**Background**

Microbiology laboratories spread a drop of liquid into an even film on agar gel. They need a cell spreader, a light hand tool held like a pen, to sweep over the gel while the other hand turns the dish. Most users throw it away after one use; some sterilise it and use it again.

**Goals**

- Wipe a strip at least 50 mm wide in one pass.
- Sweep at least 45 mm to and fro in a dish of 85 mm bore, with the rim 10 mm above the gel and the handle 20 degrees above level. Users also hold the handle as steeply as 45 degrees.
- Keep the working edge straight within 0.3 mm under 0.5 N spread along it.
- Give less than 5 mm at the working edge under 0.5 N, when held 130 mm behind it.
- Take a careless press of 2 N anywhere on the edge without bending for good.
- Not roll in a wet glove. The grip is 6 to 12 mm thick, with at least 90 mm of handle behind the fingers.
- Leave no cut mark or ridge on the strip that touches the gel.

**Constraints**

- At most 270 mm long, to fit the usual sterilising pouch, and under 10 g.
- Withstands steam at 121 °C for 15 minutes, 70% ethanol, detergent and dilute bleach. Used from 4 °C upward.
- 1,000,000 a year. This is a cheap, throw-away product, and cost matters more than anything except a clean film.
- The maker is a plastics moulder. Its tools open in one direction only, without slides, and hand work is limited to trimming, checking and packing.

The designer's answer:

The forces are small. In use the gel pushes back with up to 0.5 N, and a careless hand may reach 2 N. Three things are harder: an edge that stays straight, a head that can travel inside a dish with a wall round it, and a shape that drops out of a simple tool a million times a year.

**Holding the edge at both ends**

The cheapest layout is an L, a rod bent sideways at its foot. With a 55.5 mm foot of 4.5 mm rod (second moment 20 mm⁴, modulus taken as 1300 MPa), 0.5 N spread along it lets the free end droop by FL³/8EI = 0.4 mm. Most of that is tilt rather than bow, so the foot stays nearly straight but presses less toward its free end. The load also sits 28 mm to one side of the handle, so the tool tries to twist in the fingers.

I close the head into a triangle instead. Two legs carry the bar at its ends, and the load's centre falls in line with the handle. Even if the ends were free to tilt, the middle would sag by only 5FL³/384EI = 0.04 mm. The triangle is equilateral, with its apex 48 mm behind the bar's axis. Ball ends of the rod's own radius close the two front corners, so nothing sharp meets the gel or the dish's wall.

**Sweeping inside a wall**

The head is 60 mm wide over the corners, with 55.5 mm of straight bar between the ball centres. On the far side of the dish the balls touch the wall when the bar is √(40.25² − 27.75²) = 29 mm past the centre. On the near side the legs must pass over the rim, and that depends on how steeply the head rises.

A straight tool held at 20 degrees has its head at 20 degrees too. Its legs meet the rim when the bar is about 13 mm from the centre, which leaves a 42 mm stroke, short of 45. So I bend the head down by 15 degrees from the handle. It now rises at 35 degrees, the near limit moves out to about 23 mm, and the stroke becomes about 52 mm. The fingers also ride about 14 mm higher. A bend of 30 degrees would stand the head at 75 degrees when the handle is held at 45, which is nearly upright. A 70 mm head would wipe a wider strip, but with the same bend its stroke drops to about 44 mm.

**How thick the rod must be**

The round neck behind the apex is the weak place. Its far end lies 52 mm from the bar's axis, so 2 N square to the head puts 104 N mm into it. At 4.5 mm diameter the section modulus is 8.9 mm³ and the stress 12 MPa. Polypropylene yields near 30 MPa, and I want to stay below half of that. A 4 mm rod would reach 17 MPa. A 6 mm rod would take (6/4.5)² = 1.8 times as long to freeze, which costs money on every shot. So bar, legs and neck are all 4.5 mm. The neck is 4 mm long.

The material is medical polypropylene. It melts at about 160 °C, so it survives steam at 121 °C, where polystyrene would soften, and it stands up to ethanol, detergent and dilute bleach. It is coloured yellow right through and needs no coat.

**A handle that doesn't roll**

Carrying on with the 4.5 mm rod would make the handle far too soft: about 14 mm of give under 0.5 N square to it. A solid round handle as stiff as the one I settle on would be about 7.1 mm thick, would freeze in roughly 2.5 times the rod's time, and would roll in a wet glove.

I use a cross of four ribs, 9 mm from edge to edge and about 7 mm across the diagonal. Its second moment is about 125 mm⁴, the same in every direction, yet its thickest spot is only about 4.1 mm, slightly less than the rod. The ribs are 2.2 mm thick at their round edges and 2.6 mm at the root, with 0.8 mm root fillets. They give the fingers something to hold, and they let the hand feel when the tool turns.

The ribs grow out of the round neck over 6.5 mm in four straight ramps and reach full height where the bend starts, so the bend is made in the stiff section. Its centre-line radius is 6 mm. The ribs reach 4.5 mm from the axis, which leaves 1.5 mm of radius on the inside.

**Getting a bent tool out of a straight-opening mould**

At a million a year this is one injection moulding from a two-plate tool. Nothing is bought in except resin and colour. The tool opens square to the handle and to the bar. Two ribs lie in the parting face and two stand along the pull; the standing ones have 5 degrees of draft a side. The handle's end is drafted 1 degree each way from the parting line.

The head is the awkward part, because it lies 15 degrees off square to the pull. The parting line has to follow the widest outline seen along the pull, not the head's own plane. Where bar and legs meet inside the triangle, a sharp crease would lean over and trap steel. I round all three inner corners to 0.5 mm. I estimate that about 0.03 mm of undercut remains in places, to be checked on the first shots.

On the bar, the seam sits 70 degrees round from the contact line when the handle is at 20 degrees, and 45 degrees round when it is at 45. The gate goes on the handle's end, as far as possible from the gel. The price is a long flow path of about 275 mm, and two melt fronts that meet at mid-bar. That weld line lies on the working edge. Gating the bar or a corner would put a cut scar there or close to it, so I accept the weld and vent the mould at that point.

There is no assembly. The piece is moulded, its runner is cut flush at the handle's end, it cools without load, and it is checked and packed.

**Against the brief**

- Strip of 50 mm: met, 55.5 mm of straight bar.
- Stroke of 45 mm: met, about 52 mm at 20 degrees.
- Edge straight within 0.3 mm: bending takes about 0.04 mm. Warp from moulding is to be tested on a flat plate.
- Give under 5 mm: met by calculation. With the handle at 20 degrees, the level distances from the bar to the bend and to the fingers are 49 and 117 mm. The handle gives 0.5 × (117³ − 49³)/(3 × 1300 × 125 × cos 20°) = 1.6 mm, and head and neck add about 0.5 mm.
- Press of 2 N: met. The worst place is a corner, where the press also twists the neck by 2 × 27.75 = 55.5 N mm (3 MPa of shear), for about 13 MPa in all. If one leg carried it all from a corner, it would see 2 × 55.5/8.9 = 12 MPa as well.
- Grip of 6 to 12 mm: met, 7 to 9 mm. Rolling in a wet glove is to be tested.
- Handle behind the fingers: met, 108 mm against 90.
- No cut mark or ridge on the contact strip: gate and seam are clear of it. The weld line's finish is to be tested.
- Length: met, 240 mm against 270.
- Mass: met, 8.3 g. The handle is 34.8 mm² × 179.6 mm = 6,250 mm³, the rest about 2,900 mm³, at 0.905 g/cm³.
- Steam and cleaning agents: met by the material. Straightness after steam is to be tested.
- Temperature from 4 °C: knocks on a cold tool are to be tested.
- One-way tool without slides: to be tested, because of the small undercut above.
- Cost: not costed. It is one material, one shot and one trimming cut.

Some weak spots remain. About 5 N square to the head brings the neck to yield, so a fist can bend it for good. Hot polypropylene takes a set, so the tool must lie flat and unloaded in the steriliser, and a flame would ruin it. The head is thick and far from the gate, so sink marks need watching.

design.py (build123d, millimetres) builds the pieces and their assembly, and ends with product, the parts list, where each made piece names the folder of its shop programs. Its other words: bodies: what moves as one, the first standing still; order: each copy with the way it comes from, and how far; stands: false if it is held, hung or bolted down; yearly: how many are made in a year; spec: the ratings, loads, sizes and flows of such a product.

FILE: design.py
import math

from build123d import *


LENGTH = 240  # overall, along the handle
HEAD_W = 60  # over the ball corners; lies flat in a 90 or 150 mm Petri dish
ROD = 4.5  # bar, legs and neck
CORNER = 60  # degrees: the head is equilateral
WINDOW_R = 0.5  # in the window's corners: sharp ones would lock in the mould
NECK_L = 4  # round, from the apex
RAMP_L = 6.5  # over which the ribs grow out of the neck
BEND = 15  # degrees between head and handle, to clear the dish's rim
BEND_R = 6  # on the centre line
SPAN = 9  # across the ribs
RIBS = 4
RIB = 2.2  # thickness at the round edge
RIB_DRAFT = 5  # degrees a side
ROOT_R = 0.8  # between the ribs
END_DRAFT = 1  # degrees each way from the parting line
HOLD = 20  # degrees: the handle above level, with the bar on the gel
GRIP_Y = 130  # from the bar to the fingers, behind the balance point

# The bar lies on X, the head rises from it by BEND, and the handle runs level along Y.
BAR_L = HEAD_W - ROD
APEX = BAR_L / 2 * math.tan(math.radians(CORNER))
SHOULDER = APEX + NECK_L + RAMP_L
HEAD = Rot(BEND, 0, 0)
BEND_AT = (HEAD * Pos(0, SHOULDER, -BEND_R)).position
HANDLE_Y, HANDLE_Z = BEND_AT.Y, BEND_AT.Z + BEND_R
END_Y = LENGTH - ROD / 2
POSE = Location((0, 0, ROD / 2), (HOLD, 0, 0))


def on_head(x, y):
    """A point in the plane of the head."""
    return (HEAD * Pos(x, y)).position


def across(y, z=0):
    """The place of a section that faces along Y."""
    return Pos(0, y, z) * Rot(-90, 0, 0)


def cross_section():
    """The handle's section: drafted ribs with round edges and filleted roots."""
    draft = math.radians(RIB_DRAFT)
    x, y = (SPAN - RIB) / 2 + RIB / 2 * math.sin(draft), RIB / 2 * math.cos(draft)
    root = y + x * math.tan(draft)
    with BuildSketch() as rib:
        with BuildLine():
            Polyline((x, y), (0, root), (0, -root), (x, -y))
            ThreePointArc((x, -y), (SPAN / 2, 0), (x, y))
        make_face()
    with BuildSketch() as cross:
        with PolarLocations(0, RIBS):
            add(rib.sketch)
        fillet(cross.vertices().sort_by_distance((0, 0, 0))[:RIBS], ROOT_R)
    return cross.sketch


def neck_section(cross):
    """The neck's circle, with an arc for each edge of the cross, so that all four ramps run straight."""
    with BuildSketch() as neck:
        with BuildLine():
            for edge in cross.edges():
                ThreePointArc([(edge @ t).normalized() * ROD / 2 for t in (0, 0.5, 1)])
        make_face()
    return neck.sketch


def make_spreader():
    left, right, apex = on_head(-BAR_L / 2, 0), on_head(BAR_L / 2, 0), on_head(0, APEX)
    cross = cross_section()
    with BuildPart() as spreader:
        # Bar and legs, with ball corners
        for start, end in ((left, right), (right, apex), (apex, left)):
            outward = (end - start).cross(Plane(HEAD).z_dir)
            with BuildSketch(Plane(start, x_dir=outward, z_dir=end - start)):
                Circle(ROD / 2)
            extrude(amount=(end - start).length)
        with Locations(Pos(left) * HEAD, Pos(right) * HEAD):
            Sphere(ROD / 2)
        # Neck
        with BuildSketch(HEAD * across(APEX)):
            Circle(ROD / 2)
        extrude(amount=NECK_L)
        # Corners of the window
        creases = spreader.edges().filter_by(GeomType.ELLIPSE)
        fillet([edge for edge in creases if edge.center().Y < apex.Y - ROD / 4], WINDOW_R)
        # Ramps from the round neck up to the ribs
        with BuildSketch(HEAD * across(APEX + NECK_L)):
            add(neck_section(cross))
        with BuildSketch(HEAD * across(SHOULDER)):
            add(cross)
        loft()
        # Bend
        with BuildSketch(across(HANDLE_Y, HANDLE_Z)):
            add(cross)
        revolve(axis=Axis(BEND_AT, (1, 0, 0)), revolution_arc=BEND)
        # Handle, its end drafted toward both mould halves
        with BuildSketch(across(HANDLE_Y, HANDLE_Z)):
            add(cross)
        extrude(amount=END_Y - HANDLE_Y)
        for angle in (END_DRAFT, -END_DRAFT):
            split(bisect_by=Plane(across(END_Y, HANDLE_Z) * Rot(angle, 0, 0)), keep=Keep.BOTTOM)
    return spreader.part


if __name__ == "__main__":
    spreader = make_spreader()
    assembly = Compound(children=[
        POSE * spreader,  # Spreader-1
    ])

GRAMS = 8.3
WEIGHT = round(GRAMS * 9.81 / 1000, 2)  # N
FINGERS = {"grip": "Spreader-1", "at": [round(v, 1) for v in (POSE * Pos(0, GRIP_Y, HANDLE_Z)).position]}
IN_DISH = {**FINGERS, "mate": "dish 90", "hold": "dish 90"}  # the dish is outside ware, not a piece

product = {
    "name": "Triangular cell spreader",
    "yearly": 1000000,
    "pieces": {"Spreader": {"folder": "spreader", "material": "PP medical", "finish": "#f0b41c plastic"}},
    "bodies": {"spreader": ["Spreader-1"]},
    "order": [{"put": ["Spreader-1"]}],
    "stands": False,  # held like a pen
    "spec": {
        "size": [HEAD_W, None, None],
        "grams": GRAMS,
        "mates": [],  # no face is made to a standard
        "wetted": ["Spreader-1"],
        "meets": ["water", "ethanol", "bleach", "autoclave"],
        "range_c": [4, 121],
        "loads": [{"on": "Spreader-1", "newtons": 0.5, "way": [0, 0, 1], "at": [0, 0, 0]}],  # the gel on the bar
        "acts": [
            {"act": "lift", **FINGERS, "mate": "bench", "from": 0, "to": 50, "by": ["weight"],
             "curve": [[0, 0], [1, WEIGHT], [50, WEIGHT]], "source": "worked"},
            {"act": "lower into dish", **IN_DISH, "from": 0, "to": 10, "by": ["weight"],
             "curve": [[0, -WEIGHT], [10, -WEIGHT]], "source": "worked"},
            # Neck and handle give 1.2 mm under 0.3 N; the gel's 0.3 mm is an estimate
            {"act": "press bar on gel", **IN_DISH, "from": 0, "to": 1.5, "by": ["gel", "bending of neck and handle"],
             "curve": [[0, -WEIGHT], [1.5, 0.3 - WEIGHT]], "source": "worked"},
            # The stroke is that in a bore of 85 with the rim 10 above the gel
            {"act": "sweep", **IN_DISH, "from": 0, "to": 50, "by": ["drag of the wet gel"],
             "curve": [[0, 0], [1, 0.08], [3, 0.05], [50, 0.06]], "source": "estimated"},
            # Degrees and N mm: the drag rises as the film dries
            {"act": "hold against turning dish", **IN_DISH, "from": 0, "to": 1080, "by": ["drag of the wet gel"],
             "curve": [[0, 0], [5, 0.7], [1080, 2]], "source": "estimated"},
            {"act": "lift out of dish", **IN_DISH, "from": 0, "to": 15, "by": ["weight", "suction"],
             "curve": [[0, 0], [1, 0.09], [3, WEIGHT], [15, WEIGHT]], "source": "worked"},
        ],
    },
}
